**Kick-off: battery curtain opener for existing tracks**

Our customer supplies curtain tracks and gliders to a large maker of ready-made curtains, who reopens the price every year. They want a track-mounted opener that people can hang on the track they already own and work from the customer's 433 MHz handset.

**Volume and cost.** 100,000 a year. Factory cost is 11 US dollars at launch, and we must be able to take 3% out each year.

**Duty**
- Draw a 12 kg curtain on wheeled gliders, which drag 0.06 of their load, at about 100 mm/s.
- Run four weeks on a charge, at two runs a day over 3 m.
- Charge from USB-C at 5 V, taking no more than 5 W.
- The curtain must still draw by hand, and a tug on it should start the opener.

**What it fits.** The track is 20 mm wide, with a flat underside, a 6 mm slot and capped ends. Two of the customer's wheeled gliders carry the opener. Their eyes are 3.6 x 4.6 mm, and the bearing point hangs 9 to 25 mm under the track, depending on the type.

**Handling.** One person hangs it without tools, with no more than 30 N from each hand. Whatever they push must survive 80 N. The hanging opener must survive a 100 N downward tug.

**Size.** It should disappear behind the cloth: at most 170 mm below the track, 95 mm along it and 50 mm deep, and 300 g. A status light must show on the front.

**Surroundings.** Indoors, IP20, with lint from the cloth.

**Our shop.** We mould plastics and assemble small electrical goods. Our mould tools open in one direction and have no side cores. Assembly is by hand at benches, with screwdrivers.

**Design reasoning**

**What the curtain asks of the opener**

A 12 kg curtain drags 12 × 9.81 × 0.06 = 7.1 N. I add 2.6 N for the opener's own gliders, 1.2 N for a rolling tyre and 0.6 N for a two-second soft start. The pull is 11.5 N.

The other load cases are the 100 N tug, the 80 N push and a stall against an end cap.

**Getting hold of a track that is already up**

| Choice | Option | At the brief's limits | Result |
|---|---|---|---|
| Drive | Cord loop, motor at the track's end | 3 m of track needs over 6 m of cord and a fixed motor box | Loses: needs tools |
| | Rubber wheel under the track | Needs only the flat underside | Chosen |
| Pressing the wheel on | Fixed hooks, squeezed rubber | The tyre gives about 0.3 mm; eyes vary by 16 mm | Loses: set by hand for each glider |
| | Sprung hooks | 24 mm of stroke | Chosen |
| Reduction | Worm, about 45% efficient | 0.138 N m ÷ (84.4 × 0.45) = 3.6 mN m at the motor, and it resists a hand | Loses |
| | Spur gears, about 76% | 2.2 mN m, and a hand can turn them | Chosen |
| Cell | Beside the board | 41 board + 19 cell + 18 springs + 4 walls + 14 tabs = 96 mm, before clearances | Loses: over 95 |
| | Upright behind the board | Body 70 wide, 43 deep | Chosen |

The body becomes a bottle. The wheel is in a 37 mm neck, the motor under it and the cell below that. The hooks rise outside the neck, 53 mm apart.

**Springs that suit every eye**

At a rubber friction of 0.6, a pull of 11.5 N needs 19 N on the tyre. With the opener's weight of 2.4 N, each spring must give at least 11 N in the lowest eye. It may give no more than 30 N at the top of the stroke, 21 mm away. The rate must therefore stay under 0.9 N/mm.

I take 0.5 N/mm: 0.9 mm wire, 8.8 mm outside, 27 coils.

| Hook position | Each spring | On the tyre | Grip at 0.6 |
|---|---|---|---|
| Top stop | 24 N | – | – |
| Highest eye (9 mm) | 22 N | 41 N | 25 N |
| Lowest eye (25 mm) | 14 N | 25 N | 15 N |

**Keeping the body upright**

The track pushes at the tyre, but the gliders push back at the eyes, at least 9 mm lower. On two independent springs the body would lean by about 11.5 × 9 ÷ (2 × 0.5 × 26.5²) = 0.15 rad, or 8°. An acetal yoke therefore ties both hook carriers into one slider.

Each hook is 3 mm stainless wire with its crown over its shank, so the body hangs plumb. The tip slopes at 25° to enter an eye. A tab on each carrier passes through a slot in the body's side, and the slot's ends are the stops.

- **Tug:** 51 N a hook on a 4.5 mm offset gives 51 × 4.5 ÷ 2.65 = 87 MPa in the wire, or about 123 MPa inside the bend with the direct pull; 304 yields at 205 MPa or more. The springs hold 49 N at the stop, and the tab necks take the rest.
- **Push:** 80 N on a tab, 6.7 mm out from the carrier's side, gives 80 × 6.7 ÷ 20.9 = 26 MPa in its 3.6 × 5.9 mm neck. Acetal yields at about 65 MPa, but the neck's sharp corners and the tab's 1.4 mm lower bar are not worked out.

**From a cheap motor to 11.8 N**

The price rules out a brushless motor and an encoder. A brushed 24.4 mm motor gives 2.2 mN m at 7,000 rpm on 5 V.

- Ratio: 40/11 × 38/12 × 48/12 × 22/12 = 84.4.
- Torque at the wheel: 0.0022 × 84.4 × 0.76 = 0.141 N m, or 11.8 N on a 24 mm tyre.
- Speed: 83 rpm, or 104 mm/s.

The gears stand in two planes. A 38-tooth idler fills the last gap. Without it, the 48-tooth wheel would stand 10.2 mm from the tyre's axle with a tip radius of 12.35 mm, and would cut into it.

The output gear is moulded on the tyre's hub, so the axle carries no torque. The 3 mm axle runs in a bush on each side of the wheel. The tyre's load alone bends it with 41 × 15.9 × 11.9 ÷ 27.8 = 279 N mm, or about 110 MPa. It is hardened against wear in the bushes.

The 18 mm tread bridges the 6 mm slot and rests on both lips. A gear case, open only where the wheel leaves it, is meant to keep the grease in and most of the lint out.

**Materials and processes**

At 100,000 a year, moulds pay for nearly everything. Tools without side cores decide the split: the wheel window, hook holes and tab slots all lie across the seam, so each half draws straight out.

| Pieces | Material | Process |
|---|---|---|
| Front and rear shell | ABS | Injection moulded |
| Light strip | PC | Injection moulded, heat-staked |
| Two carriers, yoke | Acetal | Injection moulded |
| Gear frame, lid | PA6-GF30 | Injection moulded |
| First and third gear, wheel hub | Acetal | Injection moulded |
| Second gear, idler | PA6 | Injection moulded |
| Pinion | Brass | Turned, hobbed |
| Tyre | EPDM | Compression moulded |
| Button | Silicone | Compression moulded |
| Hooks | Stainless 304 | Bent, tumbled |
| Springs | Spring steel | Coiled |
| Axle | Stainless 420 | Turned, hardened, ground |
| Motor pads; cell pads | Silicone; foam | Die-cut |
| Board | FR4 | Etched, placed, soldered |

Nylon runs on acetal at each plastic mesh. Moulded teeth have full round roots 1.4 modules deep, so the mating tips still pass when the nylon swells.

Bought parts are the motor, sintered bushes, hardened 2 mm gear pins, a protected 18650 cell, connectors, switch, aerial and screws. One 2.2 × 9.5 screw serves nine places.

**Power, position and wires**

One board carries the charger, 5 V boost stage, motor bridge, controller and receiver. The controller counts the motor's current ripple: 75.4 mm ÷ (84.4 × 6) = 0.15 mm a pulse. A rise in current marks an end cap and resets the count. At rest the bridge is open, and the voltage of a turned motor reports a tug.

Two motor wires and three cell wires end in keyed plugs. No wire crosses a moving joint.

**Bench order and service**

1. Build the drive on the gear frame: pins, rear bush, motor, wheel and gears, then the lid over two dowels.
2. Lay the motor pads, cell and drive in the rear shell; screw on the board and plug in the leads.
3. Join hooks, carriers, slack springs and yoke on the bench. Lay this slider in and snap the lower spring loops over their posts.
4. Stake the light strip into the front shell, close it and drive four screws from the rear.

The same four screws open it. A new cell means working back through these steps: slider, board and drive come out first.

**Check against the brief**

| Target | Verdict |
|---|---|
| 12 kg curtain | To be tested: 11.8 N rated against 11.5 N needed is too thin to call met while friction and gear efficiency are estimates; grip is 15 N in the lowest eye |
| About 100 mm/s | Met: 104 mm/s |
| Four weeks a charge | To be tested: runs use about 15 mAh a day, so standby must average under 3 mA |
| USB-C, 5 W | Met: charges at 0.6 A, or 3 W |
| Drawn by hand, tug start | To be tested; if the gears resist, the tyre slips at 15 to 25 N, depending on the eye |
| Track and eyes 9 to 25 mm | Met, with 3 mm of stroke to spare below |
| 30 N a hand | Met, without tools: 24 N at the top stop |
| 80 N push, 100 N tug | The hook wire holds by calculation; the tab's corners and lower bar must be worked out before release. All to be tested, also with one tab pushed alone |
| 170 × 95 × 50 mm | Met: 150 × 84 × 44 over wheel, tabs and button |
| 300 g | Met by estimate: 245 g |
| Handset, status light | Aerial and light strip drawn; receiver and lamps not yet placed on the board; radio range to be tested |
| IP20, lint | IP20 met: the widest gap, a 4.1 mm tab slot, stops a 12.5 mm probe. Lint to be tested, since the gear case is open at the wheel |
| 11 dollars, 3% a year | Not costed: parts, labour and the yearly saving must be priced before release. Served by the brushed motor without encoder, moulded gears, plain two-part tools and the shared screw |

Three weak spots stay open:

- The rated pull has only 2% in hand. Above it the motor slows, and the controller allows up to 14 N. If measured drag and gear efficiency use up the 2%, the motor must be stronger.
- If the curtain hangs on plain sliding gliders, with a drag of 0.2, the same pull draws only about 4 kg. The customer must be asked how to tell buyers.
- The idler's teeth see about 49 MPa when the tyre slips at 25 N. Moist PA6 yields at about that, so they must become wider than 4 mm or be of a stronger nylon, then be tested by dragging the opener until it slips. A stall, held to 14 N, loads them less.

design.py (build123d, millimetres) builds the pieces and their assembly, and ends with product, the parts list, where each made piece names the folder of its shop programs. Its other words: bodies: what moves as one, the first standing still; joins: how the copies of a body hold; joints: a tree, each at 0 in the pose drawn; stops: copies that meet at the end of a range; couples: gears, screws, belts and cables; followers: pushed along until they touch; springs: their two ends; cables: drawn only; order: each copy with the way it comes from, and how far; show: about six seconds of the product at work; stands: false if it is held, hung or bolted down; mounted: what a wall, door or bench holds; comes_out: pulls right out; pushed: stays until it is moved on; in_place: wound, tied or threaded where it sits; yearly: how many are made in a year; spec: the ratings, loads, sizes and flows of such a product; turn: leaves its place by turning; drives: what moves each axis. Part 1 of 2:

FILE: design.py
"""Track-hung curtain robot: one driven wheel under the track, two sprung hooks in its gliders."""

import functools
import math

from build123d import *


# The robot's pieces are drawn as seen from the front: X along the track, Y up from the base,
# Z toward the front from the seam. A "level" is a Z; the rear lies at negative levels.
FRONT, REAR = 1, -1
LEFT, RIGHT = -1, 1
SIDES = (LEFT, RIGHT)

# Moulding
DRAFT, RIB_DRAFT = 1, 0.6  # the small radii at the roots of ribs and bosses are left off
WALL, RIB = 2, 1.2
PLAY = 0.25  # between moulded pieces that slide
TIGHT = 0.05  # of a press fit in plastic
LEAD = 0.3  # lead-in chamfers

# Body
HEIGHT, WIDTH = 148, 70
DEPTH = 43
NECK, NECK_CHAMFER, NECK_ROOT = 37, 2, 6
SHOULDER, SHOULDER_SLOPE = 108, 22
FLAT, BASE_SLOPE = 33, 21  # the flat of the front and of the base
FACET_SLOPE, FLANK_R, BASE_R, EDGE_R = 14, 6, 4, 1.2
INNER = DEPTH / 2 - WALL
LIP_H, LIP_IN, LIP_OUT, LIP_PLAY = 1.5, 1.98, 1.28, 0.15  # the lip lies between these depths under the skin
GATE_Y = 40  # the lip is left out where the melt enters
CASE_SCREWS = {"upper": (19.3, 106), "lower": (26, 11.5)}  # driven from the rear; the lower ones run through the spring posts
SCREW_PILOT, SCREW_CLEAR, SCREW_BOSS = 1.8, 2.4, 4.6  # for 2.2 mm screws in plastic
WELL_D, WELL_TUBE, WELL_FLOOR = 4.8, 7.2, 3.5  # the wells for their heads, and how much each screw clamps
SOUND_X, SOUND_SLOT = (9, 12, 15), (1.2, 8)  # in the base, under the buzzer

# Light strip
STRIP_W, STRIP_FROM, STRIP_TO, STRIP_R, STRIP_PLAY = 3.6, 1.3, 21.5, 0.6, 0.1
STRIP_FLANGE, STRIP_ENTRY = (15, 17, 1.4), 13.5
STRIP_GUIDE = (2.6, 11, 8)  # width, height and level of its end over the lamps
STRIP_Y = 15.5  # middle of flange, guide and stakes
STAKE_X, STAKE_D, STAKE_HEAD, STAKE_HEAD_H = 4.8, 2, 3.2, 1

# Wheel
WHEEL_D, WHEEL_PROUD = 24, 2
WHEEL_Y = HEIGHT + WHEEL_PROUD - WHEEL_D / 2
TREAD, TYRE_R = 18, 0.6  # bridges the track's slot, and is wide enough to set the robot plumb
WINDOW = (19.6, TREAD + 2.8)  # in the top of the neck
DRUM_D, DRUM_WALL, HUB_D = 18, 1.5, 6
BEAD_D, BEAD_W = 20, 2.4  # round the middle of the drum: it lies in a groove of the tyre and keeps it on both ways
HUB_SEAT = (-1, 5)  # levels between which it grips the axle
DRUM_RIBS, DRUM_RIB_D, TYRE_STRETCH = 6, 1.8, 0.9  # the tyre is stretched by 5% and keyed by the ribs
AXLE_D, AXLE_L, AXLE_BACK, AXLE_PLAY = 3, 37, -18.5, 0.05  # the shells stop it within 1 mm either way; it carries no torque
BUSH_OD, BUSH_L, BUSH_FLANGE, BUSH_T, BUSH_BOSS = 6, 4, 9, 1.5, 9  # flanged sintered bush 3 x 6 x 4
BUSH_FACES, END_PLAY = {FRONT: 13.9, REAR: -9.9}, 0.2

# Gear train from the motor up: module, teeth of the driver and of the driven, direction to the next axis
STAGES = [(0.4, 11, 40, 243), (0.5, 12, 38, 135), (0.5, 12, 48, 70), (0.6, 12, 38, 90), (0.6, 38, 22, 90)]
PRESSURE_ANGLE, SHIFT, BACKLASH = 20, 0.3, 0.06  # small gears are shifted out, large ones in
DEDENDUM, HOB_DEDENDUM = 1.4, 1.25  # in modules; moulded teeth have a full round root, deep enough for the mating tips when the nylon swells
RATIO = math.prod(driven / driver for _, driver, driven, _ in STAGES)  # 84.4
FRONT_PLANE, REAR_PLANE = (14, 16.9), (9.5, 13.5)  # levels of the two rows of teeth
FIRST_WHEEL, SECOND_WHEEL = (14.1, 16.7), (10.3, 13.5)  # the fast wheels are narrower
GEAR_ENDS, GEAR_HUB, GEAR_BORE, GEAR_WEB, GEAR_RIM = (9.3, 17.1), 4.2, 2.15, 1.6, 1.5
IDLER_ENDS, IDLER_BOSS = (GEAR_ENDS[0], 13.7), 4.5  # its pin bears the most, so the lid comes down to it
PIN_D, PIN_L, PIN_FLOOR, PIN_BOSS, GEAR_PLAY = 2, 13.8, 5.4, 5, 0.2
PIN_TIGHT, PIN_SLIP = 0.02, 0.06  # pressed into the frame as hard as its bosses bear; the lid slips over them, and the front shell shuts them in
PINION_BORE, PINION_L, PINION_CHAMFER = 2, 3.5, 0.2

# Gear case
PLATE = 1.5
FRAME_BACK, LID_TOP, LID_PADS = 4.5, 18.8, 19.3
FRAME_FACE = FRAME_BACK + PLATE
CASE_HALF, CASE_LEFT, CASE_BOTTOM, CASE_TOP, CASE_STEP, CASE_R = 14.5, -17.1, 71.6, 145.2, (98, 104), 5
LID_SCREWS = [(-13.3, 112.6), (13.3, 112.6), (-11.6, 77.2)]
DOWELS, DOWEL_D, DOWEL_H, DOWEL_BOSS = [(13.3, 126.5), (13.3, 75)], 2.5, 7, 4.9  # they enter the lid before the pins and the axle do
DOWEL_PLAY, DOWEL_SLOT = 0.15, 0.4  # the lower one stands in a slot
CUP_BORE, CUP_BOSS_END = 26, -15.5  # clears the stretched tyre, 24.6 across
CUP_FLOOR = BUSH_FACES[REAR] - BUSH_T

# Motor: 330 can, 5 V, 9000 rpm free, 2.2 mN m at 7000 rpm and 0.56 A, stalls at 2 A
MOTOR_D, MOTOR_L, MOTOR_CAP, MOTOR_BOSS, MOTOR_BOSS_H = 24.4, 20.5, 2.5, 6, 1.2
MOTOR_SHAFT, MOTOR_SHAFT_L, MOTOR_KNURL = 2, 12.5, 2.02  # its end is finely knurled for the pinion
MOTOR_SCREW_Y, MOTOR_THREAD, MOTOR_THREAD_L = 8.5, 2, 3
MOTOR_TABS, MOTOR_TAB_L = [(7.5, -3.5), (7.5, 3.5)], 2.2
MOTOR_END = FRAME_BACK - MOTOR_L
MOTOR_PAD_D, MOTOR_PAD_T, MOTOR_PAD_Y = 6, 4, 7.5

# Hooks and their slides
HOOK_X, WIRE, HOOK_TOP = 26.5, 3, 144
HOOK_R, HOOK_CRANK = 4.5, 45  # the hook's side view
HOOK_BEAK, HOOK_TIP = 25, 6.5  # slope and length of the tip: it goes into a glider's eye with the robot upright
POINT = 1.1  # both ends are pointed: the tip finds an eye that is 1.4 aside or 1.9 too high or low
FOOT_Y, FOOT_L = 95.5, 6
CROWN_Y = HOOK_TOP - WIRE / 2 - HOOK_R
STROKE_DOWN, STROKE_UP = 19, 5  # for eyes 9 to 25 under the track; hooking on takes a lift of 2.4
TAB_TIP, TAB_FACE, TAB_LEG, TAB_BAR, TAB_R = 42.2, 41.4, 2, 1.4, 0.4
TAB_TOP, TAB_ROOT, TAB_UNDER, TAB_BOTTOM = 101, 98.7, 92.4, 81.4
TAB_HALF, TAB_NECK, TAB_GAP = 5, 1.8, 0.3
TAB_NECK_Y = (TAB_UNDER + 0.2, TAB_ROOT - 0.2)
CARRIER_IN, CARRIER_OUT, CARRIER_HALF, CARRIER_WALL = 23.4, 32.7, 3.8, 1.4
CARRIER_TOP, CARRIER_BOTTOM, SHUTTER_BOTTOM, SHUTTER_T = 100.5, 92.6, 70, 1.2
FOOT_BOSS, FOOT_BOSS_END = 5.6, -9
HORN_Y, HORN_D, HORN_TIP, HORN_LUG_T = 88.5, 5, 3.3, 2.4  # takes the spring's upper loop and the yoke's screw
RAIL_X, RAIL_Y = {FRONT: 28.7, REAR: 30.5}, {FRONT: (21, 97), REAR: (72, 109)}

# The yoke ties the two carriers together across the front of the board, so that the pull can't rock the body on its springs
YOKE_LEVEL, YOKE_T, YOKE_IN, YOKE_OUT, YOKE_BAR, YOKE_R = 10.3, 2.2, 21.8, 32.5, (41.5, 49.5), 3
PILLAR_D, PILLAR_END, PILLAR_PLAY = 7.6, 1.3, 0.05  # it goes over the horn and shuts the spring's loop in
KEEPER_W, KEEPER_Y = 2, (FOOT_Y, 102.5)  # a finger at the end of each arm keeps the hook's shank on the carrier's saddle
REST_X, REST_Y = (31.4, 32.6), (47.5, 49.5)  # a post of the rear shell under each of its arms

# Springs, 0.5 N/mm: each pulls 22 N as drawn, 14 N in the lowest eye and 12 N on its stop
SPRING_WIRE, SPRING_OD, SPRING_COILS, SPRING_FREE, SPRING_GAP = 0.9, 8.8, 27, 39, 1
SPRING_X, POST_Y = CASE_SCREWS["lower"]
POST_D, POST_TIP, POST_BEAD = 4.8, 2.3, 0.2  # the lower loop snaps over its bead
SPRING_FROM, SPRING_TO, SPRING_LEVEL = POST_Y - (POST_D + SPRING_WIRE) / 2, HORN_Y + (HORN_D + SPRING_WIRE) / 2, PILLAR_END / 2

# Cell, board and what is on it
CELL_D, CELL_L, CELL_X, CELL_Y, CELL_LEVEL = 19, 70, -1.5, 4.4, -9.8  # protected 18650 at its largest
CELL_PAD, CELL_PAD_R, CELL_PAD_Y = (12, 44, 6), 2, 36
END_PAD_D, END_PAD_T, END_GAP = 16, 3, 2.3  # foam at each end of the cell, squeezed by a quarter
BULKHEAD_T, BULKHEAD_TIP = 1.4, -2  # the cell stands between the base and this wall
BUTTRESSES = [(-11, 14), (-6.3, 14), (-1.6, 4), (8.9, -9)]  # place and length; the last runs down beside the cell
USB_SHELL, USB_MOUTH, USB_L, USB_Y = (8.94, 3.26), (8.34, 2.56), 6.8, 1.1  # USB Type-C receptacle
USB_LEG_X, USB_LEG_Y, USB_LEG_SLOT = 4.32, (2.6, 6.4), (0.6, 1.2)
USB_RECESS, USB_RECESS_DEEP, USB_RECESS_R = (13.2, 7.2), 0.9, 1.2  # for the grip of a USB Type-C plug; it runs on over the seam, so that it draws
BOARD_T, BOARD_HALF, BOARD_FOOT, BOARD_BOTTOM, BOARD_STEP, BOARD_TOP, BOARD_R = 1.6, 20.5, 16, 2.3, 14.5, 62, 1
BOARD_BACK = 4
BOARD_FACE = BOARD_BACK + BOARD_T
USB_LEVEL = BOARD_FACE + USB_SHELL[1] / 2  # the board lies between the socket and the cell
BOARD_SCREWS, BOARD_HOLE, BOARD_BOSS, BOARD_PILOT = [(15.5, 20), (-15.5, 49)], 3.2, 5.8, 2.4
PH_PITCH, PH_HOLE, PH_H, PH_PLUG_H, PH_SIDES = 2, 0.75, 6, 8, (-2.8, 1.7)  # JST PH
CELL_SOCKET, MOTOR_SOCKET = (-14, 58), (14.5, 58)
AERIAL_AT, AERIAL_HOLE, AERIAL_WIRE, AERIAL_D, AERIAL_L, AERIAL_Y, AERIAL_LEVEL = (-7.5, 60), 1, 0.8, 4.5, 16, 66.5, 13
BUTTON_AT, BUTTON_D, BUTTON_PROUD, BUTTON_FLANGE, BUTTON_STEM, BUTTON_GRIP = (12.8, 33), 5, 0.8, 6.9, 5.6, 2.5
BUTTON_GAP, BUTTON_STRETCH = 0.5, 0.3  # between its flange and the wall; of its socket on the switch's stem
SWITCH_W, SWITCH_BODY, SWITCH_H, SWITCH_STEM, SWITCH_PINS, SWITCH_HOLE, SWITCH_TRAVEL = 6, 3.5, 16, 3.5, (4.5, 6.5), 1.1, 0.25
BUTTON_REACH = INNER + BOARD_BACK - SWITCH_H  # from the switch's stem to the rear wall
LEAD_D, LEAD_R = 1.2, 4  # 26 AWG wire and its bends

# The customer's track and gliders
TRACK_Y, TRACK_H, TRACK_FROM, TRACK_TO = HEIGHT + WHEEL_PROUD, 32, -200, 220
TRACK_BEAD, TRACK_BEAD_H = 1, 3
TRACK_W, TRACK_WALL, TRACK_SLOT, CAP_T, CAP_PLUG = 20, 1.2, 6, 2, 8
GLIDER_PLATE, GLIDER_STEM, GLIDER_BOTTOM, GLIDER_GAP = (16, 3, 10), (7.6, 3.4), 139.5, 0.3
GLIDER_EYE, GLIDER_WEB, GLIDER_RECESS = (3.6, 4.6), 2, 5.4
GLIDER_BLADE, GLIDER_BLADE_L, ROLLER_D, ROLLER_W, ROLLER_AXLE = 5.4, 12, 10, 4, 2.5
CURTAIN_X, CURTAIN_PLATE, CURTAIN_EYE, CURTAIN_BAR = 139, (13, 2, 10), (11, 9), 2.2  # the curtain's second glider
LEADING_X = -122  # its leading glider: the robot hangs between the two
ROLLER_Y = TRACK_Y + TRACK_WALL + ROLLER_D / 2
CORD_D, CORD_Y = 1, TRACK_Y + 21

BASE = (Align.CENTER, Align.CENTER, Align.MIN)


def tan(degrees):
    return math.tan(math.radians(degrees))


def polar(radius, degrees):
    return radius * math.cos(math.radians(degrees)), radius * math.sin(math.radians(degrees))


def level(z):
    return Plane.XY.offset(z)


def both_sides(point):
    return [(side * point[0], point[1]) for side in SIDES]


def gear_axes():
    """Motor, three compound gears, idler and wheel."""
    axes = [(0, WHEEL_Y)]
    for module, driver, driven, way in reversed(STAGES):
        dx, dy = polar(module * (driver + driven) / 2, way)
        axes.insert(0, (axes[0][0] - dx, axes[0][1] - dy))
    return axes


def gear_turns():
    """How far each gear is turned, so that its teeth stand in the gaps of the one before."""
    turns = [0]
    for _, driver, driven, way in STAGES:
        turns.append(way + 180 + 180 / driven - (turns[-1] - way) * driver / driven)
    return turns


AXES, TURNS = gear_axes(), gear_turns()
MOTOR_AT, PINS_AT, WHEEL_AT = AXES[0], AXES[1:-1], AXES[-1]
MOTOR_SCREWS = [(MOTOR_AT[0], MOTOR_AT[1] + way * MOTOR_SCREW_Y) for way in (-1, 1)]
MOTOR_PADS = [(MOTOR_AT[0], MOTOR_AT[1] + way * MOTOR_PAD_Y) for way in (-1, 1)]


# Features that the mouldings share; each acts on the part being built

def drafted(sketch, root, tip, draft=RIB_DRAFT, mode=Mode.ADD):
    """A flat outline, true at the level of its root, that narrows toward its tip."""
    extrude(sketch.moved(Pos(0, 0, root)), abs(tip - root), dir=(0, 0, math.copysign(1, tip - root)), taper=draft, mode=mode)


def peg(places, d, root, tip, draft=RIB_DRAFT, mode=Mode.ADD):
    """Round bosses or holes of diameter d at the level of the tip, wider toward the root."""
    high = abs(tip - root)
    with Locations(*[Plane((x, y, root), (1, 0, 0), (0, 0, tip - root)) for x, y in places]):
        if draft:
            Cone(d / 2 + high * tan(draft), d / 2, high, align=BASE, mode=mode)
        else:
            Cylinder(d / 2, high, align=BASE, mode=mode)


def hole(places, d, mouth, end, draft=0, lead=0):
    """Holes of diameter d at the mouth, with a lead-in there."""
    peg(places, d - 2 * abs(end - mouth) * tan(draft), mouth, end, draft, Mode.SUBTRACT)
    if lead:
        peg(places, d - lead, mouth, mouth + math.copysign(1.5 * lead, end - mouth), 45, Mode.SUBTRACT)


def block(xs, ys, root, tip, draft=RIB_DRAFT, mode=Mode.ADD):
    """A rib or pocket that spans xs and ys at the level of its tip, wider toward the root."""
    grown = 2 * abs(tip - root) * tan(draft)
    with BuildSketch() as foot:
        with Locations((sum(xs) / 2, sum(ys) / 2)):
            Rectangle(abs(xs[1] - xs[0]) + grown, abs(ys[1] - ys[0]) + grown)
    drafted(foot.sketch, root, tip, draft, mode)


def about(middle, width):
    return middle - width / 2, middle + width / 2


# The skin

def outline(inset=0, half=WIDTH / 2):
    """The bottle shape, so far under the skin."""
    right = [(FLAT / 2, 0), (half, (half - FLAT / 2) * tan(BASE_SLOPE)),
             (half, SHOULDER - (half - WIDTH / 2) * tan(SHOULDER_SLOPE)),
             (NECK / 2, SHOULDER + (WIDTH - NECK) / 2 * tan(SHOULDER_SLOPE)),
             (NECK / 2, HEIGHT - NECK_CHAMFER), (NECK / 2 - NECK_CHAMFER, HEIGHT)]
    with BuildSketch() as plan:
        Polygon(*right, *[(-x, y) for x, y in reversed(right)], align=None)
        if inset:
            offset(amount=-inset, kind=Kind.INTERSECTION)
        fillet([v for v in plan.vertices() if SHOULDER < v.Y < (SHOULDER + HEIGHT) / 2], NECK_ROOT + inset)
        if half == WIDTH / 2:
            fillet(plan.vertices().group_by(Axis.Y)[1], BASE_R - inset)
    return plan.sketch


def rim_of(part, low, high):
    """The edges in which the drafted walls between two heights meet the front and the flanks."""
    walls = [f for f in part.faces() if abs(f.normal_at().Z - math.sin(math.radians(DRAFT))) < 1e-3 and low < f.center().Y < high]
    edges = [e for f in walls for e in f.edges()]
    return [e for e in edges if sum(e.is_same(other) for other in edges) == 1 and e.center().Z > 0.1]


@functools.cache
def skin(side, inset=0):
    """Half of the body as a solid: a flat middle, two facets and round flanks."""
    if side == REAR:
        return skin(FRONT, inset).mirror(Plane.XY)
    past = 5
    flank = (DEPTH / 2 - (WIDTH - FLAT) / 2 * tan(FACET_SLOPE)) / (1 - tan(DRAFT) * tan(FACET_SLOPE))
    right = [(WIDTH / 2 + past * tan(DRAFT), -past), (WIDTH / 2 - flank * tan(DRAFT), flank), (FLAT / 2, DEPTH / 2)]
    with BuildPart() as half:
        drafted(outline(inset, WIDTH / 2 + past), 0, DEPTH / 2 + 1, DRAFT)
        with BuildSketch(Plane.XZ) as section:
            Polygon(*right, *[(-x, z) for x, z in reversed(right)], align=None)
            if inset:
                offset(amount=-inset, kind=Kind.INTERSECTION)
            fillet(section.vertices().group_by(Axis.Y)[1], FLANK_R - inset)
        extrude(amount=2 * HEIGHT, both=True, mode=Mode.INTERSECT)
        fillet(rim_of(half.part, 0, 10), BASE_R - inset)
        if not inset:
            fillet(rim_of(half.part, SHOULDER, HEIGHT + 1), EDGE_R)
    return half.part


SLOT_Y = (TAB_NECK_Y[0] - STROKE_DOWN, TAB_NECK_Y[1] + STROKE_UP)  # its ends are the hook's stops
HOOK_HOLE_Y = SHOULDER + (WIDTH / 2 - HOOK_X) * tan(SHOULDER_SLOPE) - WALL / 2


@functools.cache
def seam_openings(side):
    """Wheel window, hook holes and tab slots: half of each lies in either shell. The sound slots and the charging port lie in the front."""
    with BuildPart() as openings:
        block(about(0, WINDOW[0]), about(HEIGHT, 3 * WALL), -side, side * WINDOW[1] / 2, DRAFT)
        for hand in SIDES:
            block(about(hand * WIDTH / 2, 3 * WALL), SLOT_Y, -side, side * (TAB_NECK + PLAY), 0)
            with Locations(Plane((hand * HOOK_X, HOOK_HOLE_Y, 0), z_dir=(0, 1, 0))):
                Cylinder(WIRE / 2 + PLAY, 4 * WALL)
        for x in SOUND_X if side == FRONT else ():
            block(about(x, SOUND_SLOT[0]), about(0, 3 * WALL), -side, SOUND_SLOT[1])
        if side == FRONT:
            with BuildSketch(Plane.XZ):
                RectangleRounded(USB_SHELL[0] + 2 * PLAY, 2 * (BOARD_FACE + USB_SHELL[1] + PLAY), USB_SHELL[1] / 2 + PLAY)
            extrude(amount=1.5 * WALL, both=True)
        with BuildSketch(Plane.XZ.offset(-USB_RECESS_DEEP)):
            with Locations((0, -USB_RECESS_R)):
                RectangleRounded(USB_RECESS[0], USB_RECESS_R + USB_LEVEL + USB_RECESS[1] / 2, USB_RECESS_R, align=(Align.CENTER, Align.MIN))
        extrude(amount=2 * WALL)
    return openings.part


def lip(outer, inner, gap):
    """The band between two depths under the skin, left out at the openings and at the gate."""
    with BuildSketch() as band:
        add(outline(outer))
        add(outline(inner), mode=Mode.SUBTRACT)
        for places, wide, high in (([(0, HEIGHT)], WINDOW[0], 3 * WALL), ([(0, 0)], USB_RECESS[0], 3 * WALL),
                                   (both_sides((HOOK_X, HOOK_HOLE_Y)), WIRE + 1, 3 * WALL),
                                   (both_sides((WIDTH / 2, sum(SLOT_Y) / 2)), 3 * WALL, SLOT_Y[1] - SLOT_Y[0] - 1),
                                   ([(WIDTH / 2, GATE_Y)], 3 * WALL, 2 * WALL)):
            with Locations(*places):
                Rectangle(wide + 2 * gap, high + 2 * gap, mode=Mode.SUBTRACT)
    return band.sketch


def rails(side, tip):
    """The carriers slide on the rear pair, and the yoke under the front pair; the side walls guide both."""
    for hand in SIDES:
        block(about(hand * RAIL_X[side], RIB), RAIL_Y[side], side * DEPTH / 2, tip + side * PLAY)


def strip_slot(mode):
    """Formed from outside; its lower end runs a little way down the base, where the strip goes in."""
    drafted(strip_shape(-STRIP_PLAY / 2), DEPTH / 2 + 1, STRIP_ENTRY, mode=mode)


def strip_shape(play=0):
    with BuildSketch() as strip:
        with Locations((0, (STRIP_FROM + STRIP_TO) / 2)):
            RectangleRounded(STRIP_W - 2 * play, STRIP_TO - STRIP_FROM - 2 * play, STRIP_R - play)
    return strip.sketch


BOSS_TIPS = {"upper": FRAME_FACE, "lower": POST_TIP}  # where the front shell's screw bosses end
WELL_TIPS = {"upper": FRAME_BACK, "lower": 0}  # the upper screws clamp the gear frame's ears; the springs' loops lie on the lower wells


@functools.cache
def make_front_shell(staked=True):
    stakes, seat = both_sides((STAKE_X, STRIP_Y)), INNER - STRIP_FLANGE[2]
    with BuildPart() as inside:
        for name, place in CASE_SCREWS.items():
            peg(both_sides(place), SCREW_BOSS, DEPTH / 2, BOSS_TIPS[name])
            for x, y in both_sides(place):  # a gusset ties each boss to the nearer end wall; the lower ones keep the springs on their posts
                block(about(x, RIB), [y + math.copysign(reach, y - HEIGHT / 2) for reach in (SCREW_PILOT, 12)], DEPTH / 2, BOSS_TIPS[name] + 0.1)
        rails(FRONT, YOKE_LEVEL + YOKE_T)
        for hand in SIDES:
            block(about(hand * (CASE_HALF - 5), RIB), (LID_SCREWS[0][1], WHEEL_Y), DEPTH / 2, LID_TOP)  # bears on the gear lid
        add(skin(FRONT, WALL / 2), mode=Mode.INTERSECT)
    with BuildPart() as shell:
        add(skin(FRONT))
        add(skin(FRONT, WALL), mode=Mode.SUBTRACT)
        extrude(lip(LIP_OUT - LIP_PLAY, WALL + 0.5, 1.5), LIP_H + LIP_PLAY, mode=Mode.SUBTRACT)
        add(inside.part)
        add(seam_openings(FRONT), mode=Mode.SUBTRACT)
        for name, place in CASE_SCREWS.items():
            hole(both_sides(place), SCREW_PILOT, BOSS_TIPS[name], INNER - 0.5 - (place[0] - FLAT / 2) * tan(FACET_SLOPE), RIB_DRAFT, LEAD)
        strip_slot(Mode.SUBTRACT)
        if staked:
            peg(stakes, STAKE_D, INNER, seat, 0)
            peg(stakes, STAKE_HEAD, seat, seat - STAKE_HEAD_H, 0)
        else:
            peg(stakes, STAKE_D, INNER, seat - STAKE_HEAD_H * (STAKE_HEAD / STAKE_D) ** 2, 0)
    return shell.part


@functools.cache
def make_rear_shell():
    root, cell_sides = -DEPTH / 2, CELL_D / 2 + PLAY
    cradle = CELL_LEVEL + PLAY - 0.02  # the cell lies on its bottom
    bulkhead, posts = CELL_Y + CELL_L + END_GAP + BULKHEAD_T / 2, both_sides((SPRING_X, POST_Y))
    with BuildPart() as inside:
        for _, y in BOARD_SCREWS:  # cradle for the cell; the board lies on its ends
            block(about(0, 2 * BOARD_HALF - 2), about(y, RIB), root, BOARD_BACK)
        with BuildSketch(Plane.XZ):
            with Locations((CELL_X, cradle)):
                Circle(cell_sides)
                Polygon((-cell_sides, 0), (cell_sides, 0), (cell_sides + 0.7, CELL_D), (-cell_sides - 0.7, CELL_D), align=None)
        extrude(amount=-HEIGHT, mode=Mode.SUBTRACT)
        block((BUTTRESSES[0][0] - RIB, BUTTRESSES[-1][0] + RIB), about(bulkhead, BULKHEAD_T), root, BULKHEAD_TIP)
        for x, length in BUTTRESSES:
            block(about(x, RIB), (bulkhead, bulkhead + length), root, BULKHEAD_TIP - 0.2)
        peg(BOARD_SCREWS, BOARD_BOSS, root, BOARD_BACK)
        for name, place in CASE_SCREWS.items():
            peg(both_sides(place), WELL_TUBE, root, WELL_TIPS[name])
        bead = POST_TIP - 0.8
        peg(posts, POST_D, 0, bead, 0)
        peg(posts, POST_D - 2 * POST_BEAD, bead, POST_TIP, math.degrees(math.atan(2 * POST_BEAD / (POST_TIP - bead))))
        rails(REAR, -CARRIER_HALF)
        for hand in SIDES:  # a rib braces each spring post
            block(about(hand * SPRING_X, RIB), (0, POST_Y + 12), root, SPRING_LEVEL - SPRING_OD / 2 - SPRING_GAP)
            block([hand * x for x in REST_X], REST_Y, root, YOKE_LEVEL - PLAY)
            block((hand * sum(REST_X) / 2, hand * (WIDTH / 2 - LIP_OUT - 0.2)), about(sum(REST_Y) / 2, RIB), root, LIP_H - 0.1)
        peg([WHEEL_AT], BUSH_BOSS + 2 * RIB + 2 * PLAY, root, CUP_FLOOR - PLATE)  # carries the wheel's load
        hole([WHEEL_AT], BUSH_BOSS + PLAY, CUP_FLOOR - PLATE, root, RIB_DRAFT, LEAD)
        peg(MOTOR_PADS, MOTOR_PAD_D + 2 * RIB + 2 * PLAY, root, 1 - INNER, 0)
        hole(MOTOR_PADS, MOTOR_PAD_D + 2 * PLAY, 1 - INNER, root)
        add(skin(REAR, WALL / 2).fuse(skin(FRONT, WALL / 2)), mode=Mode.INTERSECT)
    with BuildPart() as shell:
        add(skin(REAR))
        add(skin(REAR, WALL), mode=Mode.SUBTRACT)
        extrude(lip(LIP_OUT, LIP_IN, 1.8), LIP_H)
        add(inside.part)
        add(seam_openings(REAR), mode=Mode.SUBTRACT)
        block(about(0, USB_SHELL[0]), (USB_RECESS_DEEP, WALL), 0, BOARD_FACE - PLAY, 0)  # shuts the port under the socket
        for name, place in CASE_SCREWS.items():
            peg(both_sides(place), WELL_D, root, BOSS_TIPS[name] - WELL_FLOOR, mode=Mode.SUBTRACT)
            hole(both_sides(place), SCREW_CLEAR, BOSS_TIPS[name] - WELL_FLOOR, BOSS_TIPS[name])
        hole(BOARD_SCREWS, BOARD_PILOT, BOARD_BACK, 1 - INNER, RIB_DRAFT, LEAD)
        hole([BUTTON_AT], BUTTON_D + 2 * PLAY, -INNER, root, lead=LEAD)
    return shell.part


def make_light_strip():
    wide, high, thick = STRIP_FLANGE
    with BuildPart() as strip:
        drafted(strip_shape(STRIP_PLAY), INNER - thick, DEPTH / 2 + 1)
        add(skin(FRONT), mode=Mode.INTERSECT)
        with BuildSketch(level(INNER - thick)):
            with Locations((0, STRIP_Y)):
                RectangleRounded(wide, high, 2)
        extrude(amount=thick)
        block(about(0, STRIP_GUIDE[0]), about(STRIP_Y, STRIP_GUIDE[1]), INNER - thick, STRIP_GUIDE[2])
        hole(both_sides((STAKE_X, STRIP_Y)), STAKE_D + 0.2, INNER, INNER - thick)
    return strip.part


def make_button():
    """Drawn from the top of the switch's stem, toward the finger."""
    wall, flange = BUTTON_REACH, BUTTON_REACH - BUTTON_GAP
    with BuildPart() as button:
        peg([(0, 0)], BUTTON_STEM, flange - RIB, -BUTTON_GRIP)
        peg([(0, 0)], BUTTON_FLANGE, flange - RIB, flange, 0)
        peg([(0, 0)], BUTTON_D - 0.1, flange, wall + WALL + BUTTON_PROUD, DRAFT)
        fillet(button.edges().sort_by(Axis.Z)[-1], 0.5)
        hole([(0, 0)], SWITCH_STEM - BUTTON_STRETCH, -BUTTON_GRIP, 0, lead=LEAD)
        hole([(0, 0)], SWITCH_STEM / 2, 0, flange, RIB_DRAFT)
    return button.part


# Hooks

def crank_straight():
    """The straight that brings the crown over the shank."""
    across, up = polar(1, HOOK_CRANK)
    return HOOK_R * (2 * across - 1) / up


def shank_length():
    across, up = polar(1, HOOK_CRANK)
    return CROWN_Y - 2 * HOOK_R * up - crank_straight() * across - FOOT_Y - HOOK_R


def make_hook():
    """Drawn from the corner of foot and shank; it opens toward the front."""
    crank, crown, (across, up) = HOOK_R + shank_length(), CROWN_Y - FOOT_Y, polar(HOOK_R, HOOK_CRANK)
    beak = polar(HOOK_R, 90 - HOOK_BEAK)
    with BuildPart() as hook:
        with BuildLine(Plane.ZY) as path:
            Line((-HOOK_R - FOOT_L, 0), (-HOOK_R, 0))
            CenterArc((-HOOK_R, HOOK_R), HOOK_R, -90, 90)
            Line((0, HOOK_R), (0, crank))
            CenterArc((-HOOK_R, crank), HOOK_R, 0, HOOK_CRANK)
            Line((across - HOOK_R, crank + up), (-across, crown - up))
            CenterArc((0, crown), HOOK_R, 90 - HOOK_BEAK, 90 + HOOK_CRANK + HOOK_BEAK)
            PolarLine((beak[0], crown + beak[1]), HOOK_TIP, -HOOK_BEAK)
        with BuildSketch(level(-HOOK_R - FOOT_L)):
            Circle(WIRE / 2)
        sweep(path=path.line)
        chamfer(hook.faces().filter_by(GeomType.PLANE).edges(), POINT)
    return hook.part


def tab_outline():
    root, leg = WIDTH / 2 + TAB_GAP, TAB_FACE - TAB_LEG
    with BuildSketch() as tab:
        Polygon((root, TAB_BOTTOM), (TAB_FACE, TAB_BOTTOM), (TAB_FACE, TAB_UNDER + 2), (TAB_TIP, TAB_TOP), (root, TAB_ROOT), (root, TAB_UNDER),
                (leg, TAB_UNDER), (leg, TAB_BOTTOM + TAB_BAR), (root, TAB_BOTTOM + TAB_BAR), align=None)
        fillet(tab.vertices().sort_by_distance((TAB_TIP, TAB_TOP))[0], 1.2)
        fillet([tab.vertices().sort_by_distance(p)[0] for p in ((root, TAB_ROOT), (leg, TAB_UNDER), (TAB_FACE, TAB_BOTTOM))], 0.8)
    return tab.sketch


@functools.cache
def carrier_pockets():
    """What the front of the carrier is hollowed by: the hook's bed, and a core beside it."""
    with BuildPart() as pockets:
        block(about(HOOK_X, WIRE + 0.05), (FOOT_Y - WIRE / 2, KEEPER_Y[1] + 1), CARRIER_HALF + 1, -HOOK_R)
        with BuildSketch(Plane.ZY.offset(-HOOK_X)) as saddle:
            with Locations((-WIRE / 2, FOOT_Y + WIRE / 2)):
                Rectangle(HEIGHT, HEIGHT, align=(Align.MAX, Align.MIN))
            fillet(saddle.vertices().sort_by_distance((-WIRE / 2, FOOT_Y))[0], HOOK_R - WIRE / 2)
        extrude(amount=WIRE, both=True, mode=Mode.SUBTRACT)
        block((HOOK_X + WIRE / 2 + CARRIER_WALL, CARRIER_OUT - CARRIER_WALL - 0.1), (CARRIER_BOTTOM + CARRIER_WALL, CARRIER_TOP - CARRIER_WALL), CARRIER_HALF + 1, -WIRE / 2)
    return pockets.part


@functools.cache
def tab_core():
    with BuildPart() as core:
        block((WIDTH / 2 + TAB_GAP + CARRIER_WALL, TAB_FACE - 1.6), (TAB_UNDER + CARRIER_WALL, TAB_ROOT - 1), -TAB_HALF - 1, TAB_HALF - WALL)
    return core.part


@functools.cache
def make_right_carrier():
    with BuildPart() as tab:
        for side in (FRONT, REAR):
            drafted(tab_outline(), 0, side * TAB_HALF, DRAFT)
        cheeks = tab.faces().sort_by(Axis.Z)
        fillet(cheeks[0].edges() + cheeks[-1].edges(), TAB_R)
    with BuildPart() as carrier:
        with BuildSketch() as body:
            Polygon((CARRIER_IN, CARRIER_BOTTOM), (CARRIER_OUT - SHUTTER_T, CARRIER_BOTTOM), (CARRIER_OUT - SHUTTER_T, SHUTTER_BOTTOM),
                    (CARRIER_OUT, SHUTTER_BOTTOM), (CARRIER_OUT, CARRIER_TOP), (CARRIER_IN, CARRIER_TOP), align=None)
        for side in (FRONT, REAR):
            drafted(body.sketch, 0, side * CARRIER_HALF, DRAFT)
        add(tab.part)
        block((CARRIER_OUT - 0.5, WIDTH / 2 + TAB_GAP + 0.5), TAB_NECK_Y, -TAB_NECK, TAB_NECK, 0)
        block(about(HOOK_X, FOOT_BOSS), (CARRIER_BOTTOM + 0.2, FOOT_Y + FOOT_BOSS / 2), -WIRE / 2, FOOT_BOSS_END)
        block(about(HOOK_X, WIRE), KEEPER_Y, -WIRE / 2, LEAD - CARRIER_HALF)
        block((CARRIER_IN, CARRIER_OUT - SHUTTER_T / 2), (HORN_Y - HORN_D / 2 - 0.4, CARRIER_BOTTOM + 1), 0, -HORN_LUG_T, DRAFT)
        peg([(SPRING_X, HORN_Y)], HORN_D - 0.1, 0, HORN_TIP)
        chamfer(carrier.faces().sort_by_distance((SPRING_X, HORN_Y, HORN_TIP + 1))[0].edges(), LEAD)
        add([carrier_pockets(), tab_core()], mode=Mode.SUBTRACT)
        hole([(HOOK_X, FOOT_Y)], WIRE - TIGHT, -HOOK_R, FOOT_BOSS_END)
        hole([(SPRING_X, HORN_Y)], SCREW_PILOT, HORN_TIP, -HORN_LUG_T, lead=LEAD)
    return carrier.part


def make_left_carrier():
    with BuildPart() as carrier:
        mirror(make_right_carrier(), Plane.YZ)
    return carrier.part


def make_yoke():
    horns, top, face = both_sides((SPRING_X, HORN_Y)), CARRIER_BOTTOM + 0.5, YOKE_LEVEL + YOKE_T
    tip = KEEPER_Y[1] + LEAD
    right = [(YOKE_OUT, YOKE_BAR[0]), (YOKE_OUT, top), (HOOK_X + KEEPER_W, tip), (HOOK_X - KEEPER_W, tip), (YOKE_IN, top), (YOKE_IN, YOKE_BAR[1])]
    with BuildPart() as yoke:
        with BuildSketch() as plan:
            Polygon(*right, *[(-x, y) for x, y in reversed(right)], align=None)
            fillet(plan.vertices().group_by(Axis.Y)[1], YOKE_R)
            fillet(plan.vertices().group_by(Axis.Y)[0] + plan.vertices().group_by(Axis.Y)[-1], 2 * LEAD)
        drafted(plan.sketch, YOKE_LEVEL, face, DRAFT)
        peg(horns, PILLAR_D, YOKE_LEVEL, PILLAR_END)
        for hand in SIDES:  # a flat on each pillar, against the carrier's end, clocks it
            block(about(hand * HOOK_X, KEEPER_W), KEEPER_Y, YOKE_LEVEL, WIRE / 2 + PLAY)
            block(about(hand * SPRING_X, PILLAR_D), (CARRIER_BOTTOM - PILLAR_PLAY - RIB, CARRIER_BOTTOM - PILLAR_PLAY), YOKE_LEVEL, PILLAR_END)
        hole(horns, HORN_D + PILLAR_PLAY, PILLAR_END, HORN_TIP, lead=LEAD)
        peg(horns, WELL_D, face, HORN_TIP + WELL_FLOOR, mode=Mode.SUBTRACT)
        hole(horns, SCREW_CLEAR, HORN_TIP, HORN_TIP + WELL_FLOOR)
    return yoke.part


def make_spring():
    """An extension spring with a loop at each end, drawn as a tube with the loops' eyes across it."""
    fitted, loop = SPRING_TO - SPRING_FROM, (SPRING_OD - SPRING_WIRE) / 2
    with BuildPart() as spring:
        with BuildSketch():
            Circle(SPRING_OD / 2)
            Circle(SPRING_OD / 2 - SPRING_WIRE, mode=Mode.SUBTRACT)
        extrude(amount=fitted)
        with BuildSketch(Plane.XZ):
            with Locations((0, loop), (0, fitted - loop)):
                Circle(loop - SPRING_WIRE)
        extrude(amount=SPRING_OD, both=True, mode=Mode.SUBTRACT)
    return spring.part


# Gears and wheel

def shift_of(teeth):
    return SHIFT if teeth < 30 else -SHIFT


def tip_radius(module, teeth):
    return module * (teeth / 2 + 1 + shift_of(teeth))


def root_radius(module, teeth, hobbed=False):
    return module * (teeth / 2 - (HOB_DEDENDUM if hobbed else DEDENDUM) + shift_of(teeth))


def involute(module, teeth, hobbed=False):
    """The outline of a spur gear with a tooth on +X; in a moulded one, one arc joins each flank to the next."""
    pitch, root, tip = module * teeth / 2, root_radius(module, teeth, hobbed), tip_radius(module, teeth)
    base = pitch * math.cos(math.radians(PRESSURE_ANGLE))
    thick = module * (math.pi / 2 + 2 * shift_of(teeth) * tan(PRESSURE_ANGLE)) - BACKLASH

    def half_angle(radius):
        rolled = math.acos(min(base / radius, 1))
        return math.degrees(thick / 2 / pitch + tan(PRESSURE_ANGLE) - math.tan(rolled) + rolled) - PRESSURE_ANGLE

    foot = root
    for _ in range(0 if hobbed else 20):  # the round root meets the flank at a tangent
        gap = math.radians(180 / teeth - half_angle(foot))
        slope = gap + math.acos(min(base / foot, 1))
        foot = root / (math.cos(gap) - math.sin(gap) * (1 - math.sin(slope)) / math.cos(slope))
    start = max(foot, base)
    flank = [(r, half_angle(r)) for r in (start, start + 0.45 * (tip - start), tip)]
    with BuildSketch() as gear:
        with BuildLine():
            edges = []
            for turn in (360 * k / teeth for k in range(teeth)):
                for way in (-1, 1):
                    points = [polar(r, turn + way * a) for r, a in flank]
                    edges.append(Edge.make_three_point_arc(*points))
                    if start > foot:
                        edges.append(Edge.make_line(polar(foot, turn + way * flank[0][1]), points[0]))
                edges.append(Edge.make_three_point_arc(*[polar(tip, turn + way * flank[2][1]) for way in (-1, 0, 1)]))
                edges.append(Edge.make_three_point_arc(*[polar(r, turn + a) for r, a in ((foot, flank[0][1]), (root, 180 / teeth), (foot, 360 / teeth - flank[0][1]))]))
            add(edges)
        make_face()
    return gear.sketch


def ring_pocket(inner, outer, mouth, floor):
    peg([(0, 0)], 2 * outer, mouth, floor, 2 * DRAFT, Mode.SUBTRACT)
    peg([(0, 0)], 2 * inner, floor, mouth, 2 * DRAFT)


def spur_gear(wheel, wheel_levels, pinion=None, pinion_levels=None, ends=GEAR_ENDS):
    """A cored wheel on a hub that runs between the bosses of frame and lid, with a pinion against one of its faces."""
    low, high = wheel_levels
    deep = (high - low - GEAR_WEB) / 2
    with BuildPart() as gear:
        drafted(involute(*wheel), low, high, 0)
        for mouth, floor in ((low, low + deep), (high, high - deep)):
            inner = tip_radius(*pinion) + 0.2 if pinion and mouth in pinion_levels else GEAR_HUB / 2 + 0.3
            ring_pocket(inner, root_radius(*wheel) - GEAR_RIM, mouth, floor)
        if pinion:
            drafted(involute(*pinion), *pinion_levels, 0)
        for end in ends:
            peg([(0, 0)], GEAR_HUB - 0.2, (low + high) / 2, end)
        hole([(0, 0)], GEAR_BORE, *ends, lead=LEAD)
    return gear.part


def driver_of(stage):
    return STAGES[stage][0], STAGES[stage][1]


def driven_of(stage):
    return STAGES[stage][0], STAGES[stage][2]


def make_first_gear():
    return spur_gear(driven_of(0), FIRST_WHEEL, driver_of(1), (SECOND_WHEEL[0] - 0.4, FIRST_WHEEL[0]))


def make_second_gear():
    return spur_gear(driven_of(1), SECOND_WHEEL, driver_of(2), (SECOND_WHEEL[1], FRONT_PLANE[1]))


def make_third_gear():
    return spur_gear(driven_of(2), FRONT_PLANE, driver_of(3), (REAR_PLANE[0], FRONT_PLANE[0]))


def make_idler():
    return spur_gear(driven_of(3), REAR_PLANE, ends=IDLER_ENDS)


def make_pinion():
    with BuildPart() as pinion:
        extrude(involute(*driver_of(0), hobbed=True), PINION_L)
        hole([(0, 0)], PINION_BORE, 0, PINION_L, lead=PINION_CHAMFER)
    return pinion.part


def drum_section(diameter):
    with BuildSketch() as drum:
        Circle(diameter / 2)
        with PolarLocations(diameter / 2, DRUM_RIBS):
            Circle(DRUM_RIB_D / 2)
    return drum.sketch


def make_wheel_hub():
    web, seat = TREAD / 2, AXLE_D - AXLE_PLAY - TIGHT
    with BuildPart() as hub:
        for side in (FRONT, REAR):
            drafted(drum_section(DRUM_D), 0, side * web)
        Cylinder(BEAD_D / 2, BEAD_W)
        hole([(0, 0)], DRUM_D - 2 * DRUM_WALL, -web, web - DRUM_WALL, DRAFT)
        block(about(0, DRUM_D - DRUM_WALL), about(0, RIB), web - 1, 1 - web)
        block(about(0, RIB), about(0, DRUM_D - DRUM_WALL), web - 1, 1 - web)
        peg([(0, 0)], HUB_D - 0.4, web - 1, BUSH_FACES[REAR] + END_PLAY, DRAFT)
        drafted(involute(*driven_of(4)), web, REAR_PLANE[1], 0)
        hole([(0, 0)], 2 * (root_radius(*driven_of(4)) - GEAR_RIM), REAR_PLANE[1], web, DRAFT)
        peg([(0, 0)], HUB_D - 0.4, web, BUSH_FACES[FRONT] - END_PLAY, DRAFT)
        hole([(0, 0)], seat, *reversed(HUB_SEAT), lead=LEAD / 2)
        for side, start in zip((REAR, FRONT), HUB_SEAT):  # the bore is wider toward both ends, which leads the axle in
            peg([(0, 0)], AXLE_D + LEAD, BUSH_FACES[side] - side * END_PLAY, start, mode=Mode.SUBTRACT)
    return hub.part


def make_tyre():
    """Drawn unstretched: on the drum its radius grows by 0.3, about what the track presses it in."""
    with BuildPart() as tyre:
        Cylinder(WHEEL_D / 2, TREAD)
        fillet(tyre.edges().filter_by(GeomType.CIRCLE), TYRE_R)
        drafted(drum_section(DRUM_D - TYRE_STRETCH), TREAD / 2, -TREAD / 2, 0, Mode.SUBTRACT)
        Cylinder((BEAD_D - TYRE_STRETCH) / 2, BEAD_W, mode=Mode.SUBTRACT)
    return tyre.part


def make_axle():
    with BuildPart() as axle:
        Cylinder((AXLE_D - AXLE_PLAY) / 2, AXLE_L, align=BASE)
        chamfer(axle.edges().filter_by(GeomType.CIRCLE), LEAD)
    return axle.part


# Gear case

def case_outline(inset=0):
    """Open at the top, where the wheel leaves it: it is cut off there afterwards."""
    with BuildSketch() as case:
        Polygon((CASE_LEFT, CASE_BOTTOM), (CASE_HALF, CASE_BOTTOM), (CASE_HALF, HEIGHT + 10), (-CASE_HALF, HEIGHT + 10),
                (-CASE_HALF, CASE_STEP[1]), (CASE_LEFT, CASE_STEP[0]), align=None)
        fillet([v for v in case.vertices() if v.Y < HEIGHT], CASE_R)
        if inset:
            offset(amount=-inset, kind=Kind.INTERSECTION)
    return case.sketch


def cut_off_top(parting):
    """Trims the case under the neck's top wall, with draft to both sides of its parting."""
    fall = DEPTH * tan(DRAFT)
    with BuildSketch(Plane.ZY) as top:
        Polygon((parting - DEPTH, CASE_TOP - fall), (parting, CASE_TOP), (parting + DEPTH, CASE_TOP - fall),
                (parting + DEPTH, 2 * HEIGHT), (parting - DEPTH, 2 * HEIGHT), align=None)
    extrude(top.sketch, WIDTH, both=True, mode=Mode.SUBTRACT)


@functools.cache
def make_gear_frame():
    ears, boss_top = both_sides(CASE_SCREWS["upper"]), GEAR_ENDS[0] - GEAR_PLAY
    with BuildPart() as frame:
        with BuildSketch(level(FRAME_BACK)):
            add(case_outline())
            with Locations(MOTOR_AT):
                Circle(MOTOR_D / 2)
            with Locations(*LID_SCREWS):
                Circle(SCREW_BOSS / 2 + 0.3)
            with Locations(*DOWELS):
                Circle(DOWEL_BOSS / 2 + 0.1)
            with Locations((0, ears[0][1])):
                SlotCenterToCenter(2 * ears[1][0], WELL_TUBE)
        extrude(amount=PLATE)
        for x, y in ears:  # two lugs go between the rear shell's screw wells and clock the frame
            block(about(x - math.copysign((WELL_TUBE + RIB) / 2 + PLAY, x), RIB), about(y, 4), FRAME_BACK, FRAME_BACK - 2)
        peg([WHEEL_AT], CUP_BORE + 2 * PLATE - 0.5, FRAME_BACK, CUP_FLOOR - PLATE)  # houses the tyre
        hole([WHEEL_AT], CUP_BORE, FRAME_FACE, CUP_FLOOR, RIB_DRAFT)
        peg([WHEEL_AT], BUSH_BOSS, CUP_FLOOR - PLATE, CUP_BOSS_END)
        chamfer(frame.edges().group_by(Axis.Z)[0], LEAD)
        peg(PINS_AT, PIN_BOSS, FRAME_FACE, boss_top, DRAFT)
        peg(DOWELS, DOWEL_D - 2 * DOWEL_H * tan(RIB_DRAFT), FRAME_FACE, FRAME_FACE + DOWEL_H)
        chamfer(frame.edges().group_by(Axis.Z)[-1], LEAD)
        cut_off_top(FRAME_FACE)
        hole([WHEEL_AT], BUSH_OD - TIGHT, CUP_FLOOR, CUP_BOSS_END, lead=LEAD)
        hole(PINS_AT, PIN_D - PIN_TIGHT, boss_top, PIN_FLOOR, lead=LEAD)
        hole([MOTOR_AT], MOTOR_BOSS + 0.1, FRAME_BACK, FRAME_FACE, lead=LEAD)
        hole(MOTOR_SCREWS, MOTOR_THREAD + 0.2, FRAME_BACK, FRAME_FACE)
        hole(LID_SCREWS + ears, SCREW_CLEAR, FRAME_BACK, FRAME_FACE)
    return frame.part


@functools.cache
def make_gear_lid():
    ceiling, seat, idler = LID_TOP - PLATE, BUSH_FACES[FRONT] + BUSH_T, IDLER_ENDS[1] + GEAR_PLAY
    with BuildPart() as room:
        drafted(case_outline(PLATE), FRAME_FACE, ceiling)
        peg(LID_SCREWS, SCREW_BOSS, ceiling, FRAME_FACE, mode=Mode.SUBTRACT)
        peg(DOWELS, DOWEL_BOSS - 0.1, ceiling, FRAME_FACE, mode=Mode.SUBTRACT)
        peg([WHEEL_AT], BUSH_BOSS, ceiling, seat, mode=Mode.SUBTRACT)
        peg(PINS_AT[-1:], IDLER_BOSS, ceiling, idler, mode=Mode.SUBTRACT)
    with BuildPart() as lid:
        drafted(case_outline(), FRAME_FACE, LID_TOP)
        peg(LID_SCREWS, SCREW_BOSS + 0.1, FRAME_FACE, LID_TOP)
        peg(DOWELS, DOWEL_BOSS - 0.2, FRAME_FACE, LID_TOP)
        peg(PINS_AT, PIN_BOSS, LID_TOP, LID_PADS, DRAFT)
        add(room.part, mode=Mode.SUBTRACT)
        cut_off_top(FRAME_FACE)
        hole([WHEEL_AT], BUSH_OD - TIGHT, seat, LID_TOP, lead=LEAD)
        hole(PINS_AT[:-1], PIN_D + PIN_SLIP, ceiling, LID_PADS, lead=LEAD)
        hole(PINS_AT[-1:], PIN_D + PIN_SLIP, idler, LID_PADS, lead=LEAD)
        hole(DOWELS[:1], DOWEL_D + DOWEL_PLAY, FRAME_FACE, ceiling - 0.5, RIB_DRAFT, LEAD)
        with BuildSketch() as slot:
            with Locations(DOWELS[1]):
                SlotCenterToCenter(DOWEL_SLOT, DOWEL_D + DOWEL_PLAY, rotation=90)
        drafted(slot.sketch, FRAME_FACE, ceiling - 0.5, mode=Mode.SUBTRACT)
        hole(LID_SCREWS, SCREW_PILOT, FRAME_FACE, ceiling - 0.5, RIB_DRAFT, LEAD)
    return lid.part


# Pads and board

def make_motor_pad():
    with BuildPart() as pad:
        Cylinder(MOTOR_PAD_D / 2, MOTOR_PAD_T, align=BASE)
    return pad.part


def make_cell_pad():
    with BuildPart() as pad:
        with BuildSketch():
            RectangleRounded(*CELL_PAD[:2], CELL_PAD_R)
        extrude(amount=CELL_PAD[2])
    return pad.part


def make_end_pad():
    with BuildPart() as pad:
        Cylinder(END_PAD_D / 2, END_PAD_T, align=BASE)
    return pad.part


def ph_pins(ways, at=(0, 0)):
    return [(at[0] + PH_PITCH * (k - (ways - 1) / 2), at[1]) for k in range(ways)]


def board_outline():
    right = [(BOARD_FOOT, BOARD_BOTTOM), (BOARD_FOOT, BOARD_STEP), (BOARD_HALF, BOARD_STEP), (BOARD_HALF, BOARD_TOP)]
    with BuildSketch() as board:
        Polygon(*right, *[(-x, y) for x, y in reversed(right)], align=None)
        fillet(board.vertices(), BOARD_R)
    return board.sketch


def make_board():
    with BuildPart() as board:
        with BuildSketch():
            add(board_outline())
            for places, d in ((BOARD_SCREWS, BOARD_HOLE), (ph_pins(3, CELL_SOCKET) + ph_pins(2, MOTOR_SOCKET), PH_HOLE), ([AERIAL_AT], AERIAL_HOLE)):
                with Locations(*places):
                    Circle(d / 2, mode=Mode.SUBTRACT)
            with Locations(BUTTON_AT), GridLocations(*SWITCH_PINS, 2, 2):
                Circle(SWITCH_HOLE / 2, mode=Mode.SUBTRACT)
            with Locations(*[p for y in USB_LEG_Y for p in both_sides((USB_LEG_X, USB_Y + y))]):
                SlotOverall(USB_LEG_SLOT[1], USB_LEG_SLOT[0], rotation=90, mode=Mode.SUBTRACT)
        extrude(amount=BOARD_T)
    return board.part

# Bought parts

def make_motor():
    with BuildPart() as motor:
        peg([(0, 0)], MOTOR_D, 0, MOTOR_CAP - MOTOR_L, 0)
        fillet(motor.edges().sort_by(Axis.Z)[-1], 0.9)
        peg([(0, 0)], MOTOR_D - 1, MOTOR_CAP - MOTOR_L, -MOTOR_L, 0)
        peg([(0, 0)], MOTOR_BOSS, -MOTOR_L - MOTOR_BOSS_H, MOTOR_BOSS_H, 0)
        with Locations(*[(x, y, -MOTOR_L - MOTOR_TAB_L) for x, y in MOTOR_TABS]):
            Box(2, 0.4, MOTOR_TAB_L, align=BASE)
        hole([(0, 0)], MOTOR_SHAFT + 0.04, MOTOR_BOSS_H, -MOTOR_L)
        hole([(0, -MOTOR_SCREW_Y), (0, MOTOR_SCREW_Y)], MOTOR_THREAD, 0, -MOTOR_THREAD_L - 0.5)
    return motor.part


def make_motor_shaft():
    with BuildPart() as shaft:
        peg([(0, 0)], MOTOR_SHAFT, 0.1 - MOTOR_L, MOTOR_SHAFT_L, 0)
        peg([(0, 0)], MOTOR_KNURL, MOTOR_SHAFT_L - PINION_L, MOTOR_SHAFT_L, 0)
        chamfer(shaft.edges().sort_by(Axis.Z)[-1], 0.2)
    return shaft.part


def make_bush():
    with BuildPart() as bush:
        peg([(0, 0)], BUSH_OD, BUSH_T - BUSH_L, 0, 0)
        peg([(0, 0)], BUSH_FLANGE, 0, BUSH_T, 0)
        hole([(0, 0)], AXLE_D, BUSH_T, BUSH_T - BUSH_L)
        rims = bush.edges().filter_by(GeomType.CIRCLE).group_by(Axis.Z)
        chamfer(rims[0] + rims[-1], 0.2)
    return bush.part


def make_gear_pin():
    with BuildPart() as pin:
        Cylinder(PIN_D / 2, PIN_L, align=BASE)
        chamfer(pin.edges().filter_by(GeomType.CIRCLE), 0.2)
    return pin.part


def pan_screw(d, length, head, high, point):
    """A pan-head screw with a cross recess."""
    with BuildPart() as screw:
        Cylinder(head / 2, high, align=BASE)
        fillet(screw.edges().sort_by(Axis.Z)[-1], 0.45 * high)
        peg([(0, 0)], d, 0, point - length, 0)
        with Locations((0, 0, -length)):
            Cone(0.1 * d if point > d / 2 else d / 2 - point, d / 2, point, align=BASE)
        with Locations((0, 0, high)):
            for turn in (0, 90):
                Box(0.55 * head, 0.12 * head, high, rotation=(0, 0, turn), mode=Mode.SUBTRACT)
    return screw.part


def make_case_screw():
    return pan_screw(2.2, 9.5, 4.2, 1.8, 1.8)


def make_lid_screw():
    return make_case_screw()


def make_yoke_screw():
    return make_case_screw()


def make_board_screw():
    return pan_screw(2.9, 9.5, 5.5, 2.4, 2.3)


def make_motor_screw():
    return pan_screw(MOTOR_THREAD, 4, 4, 1.6, 0.25)


def make_cell():
    with BuildPart() as cell:
        Cylinder(CELL_D / 2, CELL_L, align=BASE)
        fillet(cell.edges().filter_by(GeomType.CIRCLE), 0.8)
    return cell.part


def make_usb_socket():
    """Drawn from its mouth, along Y; its legs point to +Z."""
    with BuildPart() as socket:
        with BuildSketch(Plane.XZ):
            SlotOverall(*USB_SHELL)
        extrude(amount=-USB_L)
        with BuildSketch(Plane.XZ):
            SlotOverall(*USB_MOUTH)
        extrude(amount=0.6 - USB_L, mode=Mode.SUBTRACT)
        with Locations((0, 1.5, 0)):
            Box(6.7, USB_L - 2, 0.7, align=(Align.CENTER, Align.MIN, Align.CENTER))
        with Locations(*[p for y in USB_LEG_Y for p in both_sides((USB_LEG_X, y))]):
            Box(0.26, 0.7, USB_SHELL[1] / 2 + 1, align=BASE)
    return socket.part


def ph_socket(ways):
    wide = PH_PITCH * ways + 1.9
    with BuildPart() as socket:
        block(about(0, wide), PH_SIDES, 0, PH_H, 0)
        block(about(0, wide - 1), (PH_SIDES[0] + 0.5, PH_SIDES[1] - 0.5), PH_H, 1.5, 0, Mode.SUBTRACT)
        block(about(0, 1.2), (PH_SIDES[0] - 1, 0), PH_H, 1.5, 0, Mode.SUBTRACT)  # keyway
        peg(ph_pins(ways), 0.5, -3.4, PH_H - 1, 0)
    return socket.part


def ph_plug(ways):
    wide = PH_PITCH * ways + 1.9
    with BuildPart() as plug:
        block(about(0, wide - 1), (PH_SIDES[0] + 0.5, PH_SIDES[1] - 0.5), 1.5, PH_H, 0)
        block(about(0, 1.1), (PH_SIDES[0], 0), 2, PH_H, 0)  # key
        block(about(0, wide), PH_SIDES, PH_H, PH_PLUG_H, 0)
        hole(ph_pins(ways), 0.5, 1.5, PH_H - 0.5)
    return plug.part


def make_cell_socket():
    return ph_socket(3)


def make_cell_plug():
    return ph_plug(3)


def make_motor_socket():
    return ph_socket(2)


def make_motor_plug():
    return ph_plug(2)


def make_aerial():
    """A coil on one leg; its turns are drawn as a tube."""
    high, reach = AERIAL_LEVEL - BOARD_FACE, AERIAL_Y - AERIAL_AT[1]
    with BuildPart() as aerial:
        with BuildLine(Plane.YZ) as leg:
            FilletPolyline((0, -BOARD_T - 1), (0, high), (reach - AERIAL_D / 2 + AERIAL_WIRE / 2, high), radius=1)
        with BuildSketch(level(-BOARD_T - 1)):
            Circle(AERIAL_WIRE / 2)
        sweep(path=leg.line)
        with BuildSketch(Plane.YZ.offset(-AERIAL_WIRE)):
            with Locations((reach, high)):
                Circle(AERIAL_D / 2)
                Circle(AERIAL_D / 2 - AERIAL_WIRE, mode=Mode.SUBTRACT)
        extrude(amount=AERIAL_L)
    return aerial.part


def make_switch():
    with BuildPart() as switch:
        Box(SWITCH_W, SWITCH_W, SWITCH_BODY, align=BASE)
        hole([(0, 0)], SWITCH_STEM + 0.2, SWITCH_BODY, SWITCH_BODY - 0.8 - SWITCH_TRAVEL)
        with Locations((0, 0, -3.5)), GridLocations(*SWITCH_PINS, 2, 2):
            Box(0.7, 0.55, 4.8, align=BASE)
    return switch.part


def make_switch_stem():
    with BuildPart() as stem:
        peg([(0, 0)], SWITCH_STEM, SWITCH_BODY - 0.8, SWITCH_H, 0)
    return stem.part


def make_track():
    """Drawn from the middle of its underside, along X."""
    half, bead = TRACK_W / 2, TRACK_W / 2 + TRACK_BEAD
    right = [(bead, 0), (bead, TRACK_BEAD_H), (half, TRACK_BEAD_H + TRACK_BEAD), (half, TRACK_H - TRACK_BEAD_H), (bead, TRACK_H - TRACK_BEAD_H + TRACK_BEAD), (bead, TRACK_H)]
    with BuildPart() as track:
        with BuildSketch(Plane.ZY):
            Polygon(*right, *[(-z, y) for z, y in reversed(right)], align=None)
            with Locations((0, TRACK_H / 2)):
                Rectangle(TRACK_W - 2 * TRACK_WALL, TRACK_H - 2 * TRACK_WALL, mode=Mode.SUBTRACT)
            Rectangle(TRACK_SLOT, 4 * TRACK_WALL, mode=Mode.SUBTRACT)
        extrude(amount=(TRACK_TO - TRACK_FROM) / 2, both=True)
    return track.part


def make_end_cap():
    with BuildPart() as cap:
        with BuildSketch(Plane.ZY):
            RectangleRounded(TRACK_W + 2 * TRACK_BEAD, TRACK_H, 1)
        extrude(amount=CAP_T)
        with BuildSketch(Plane.ZY):
            Rectangle(TRACK_W - 2 * TRACK_WALL + TIGHT, TRACK_H - 2 * TRACK_WALL + TIGHT)
        extrude(amount=-CAP_PLUG)
    return cap.part
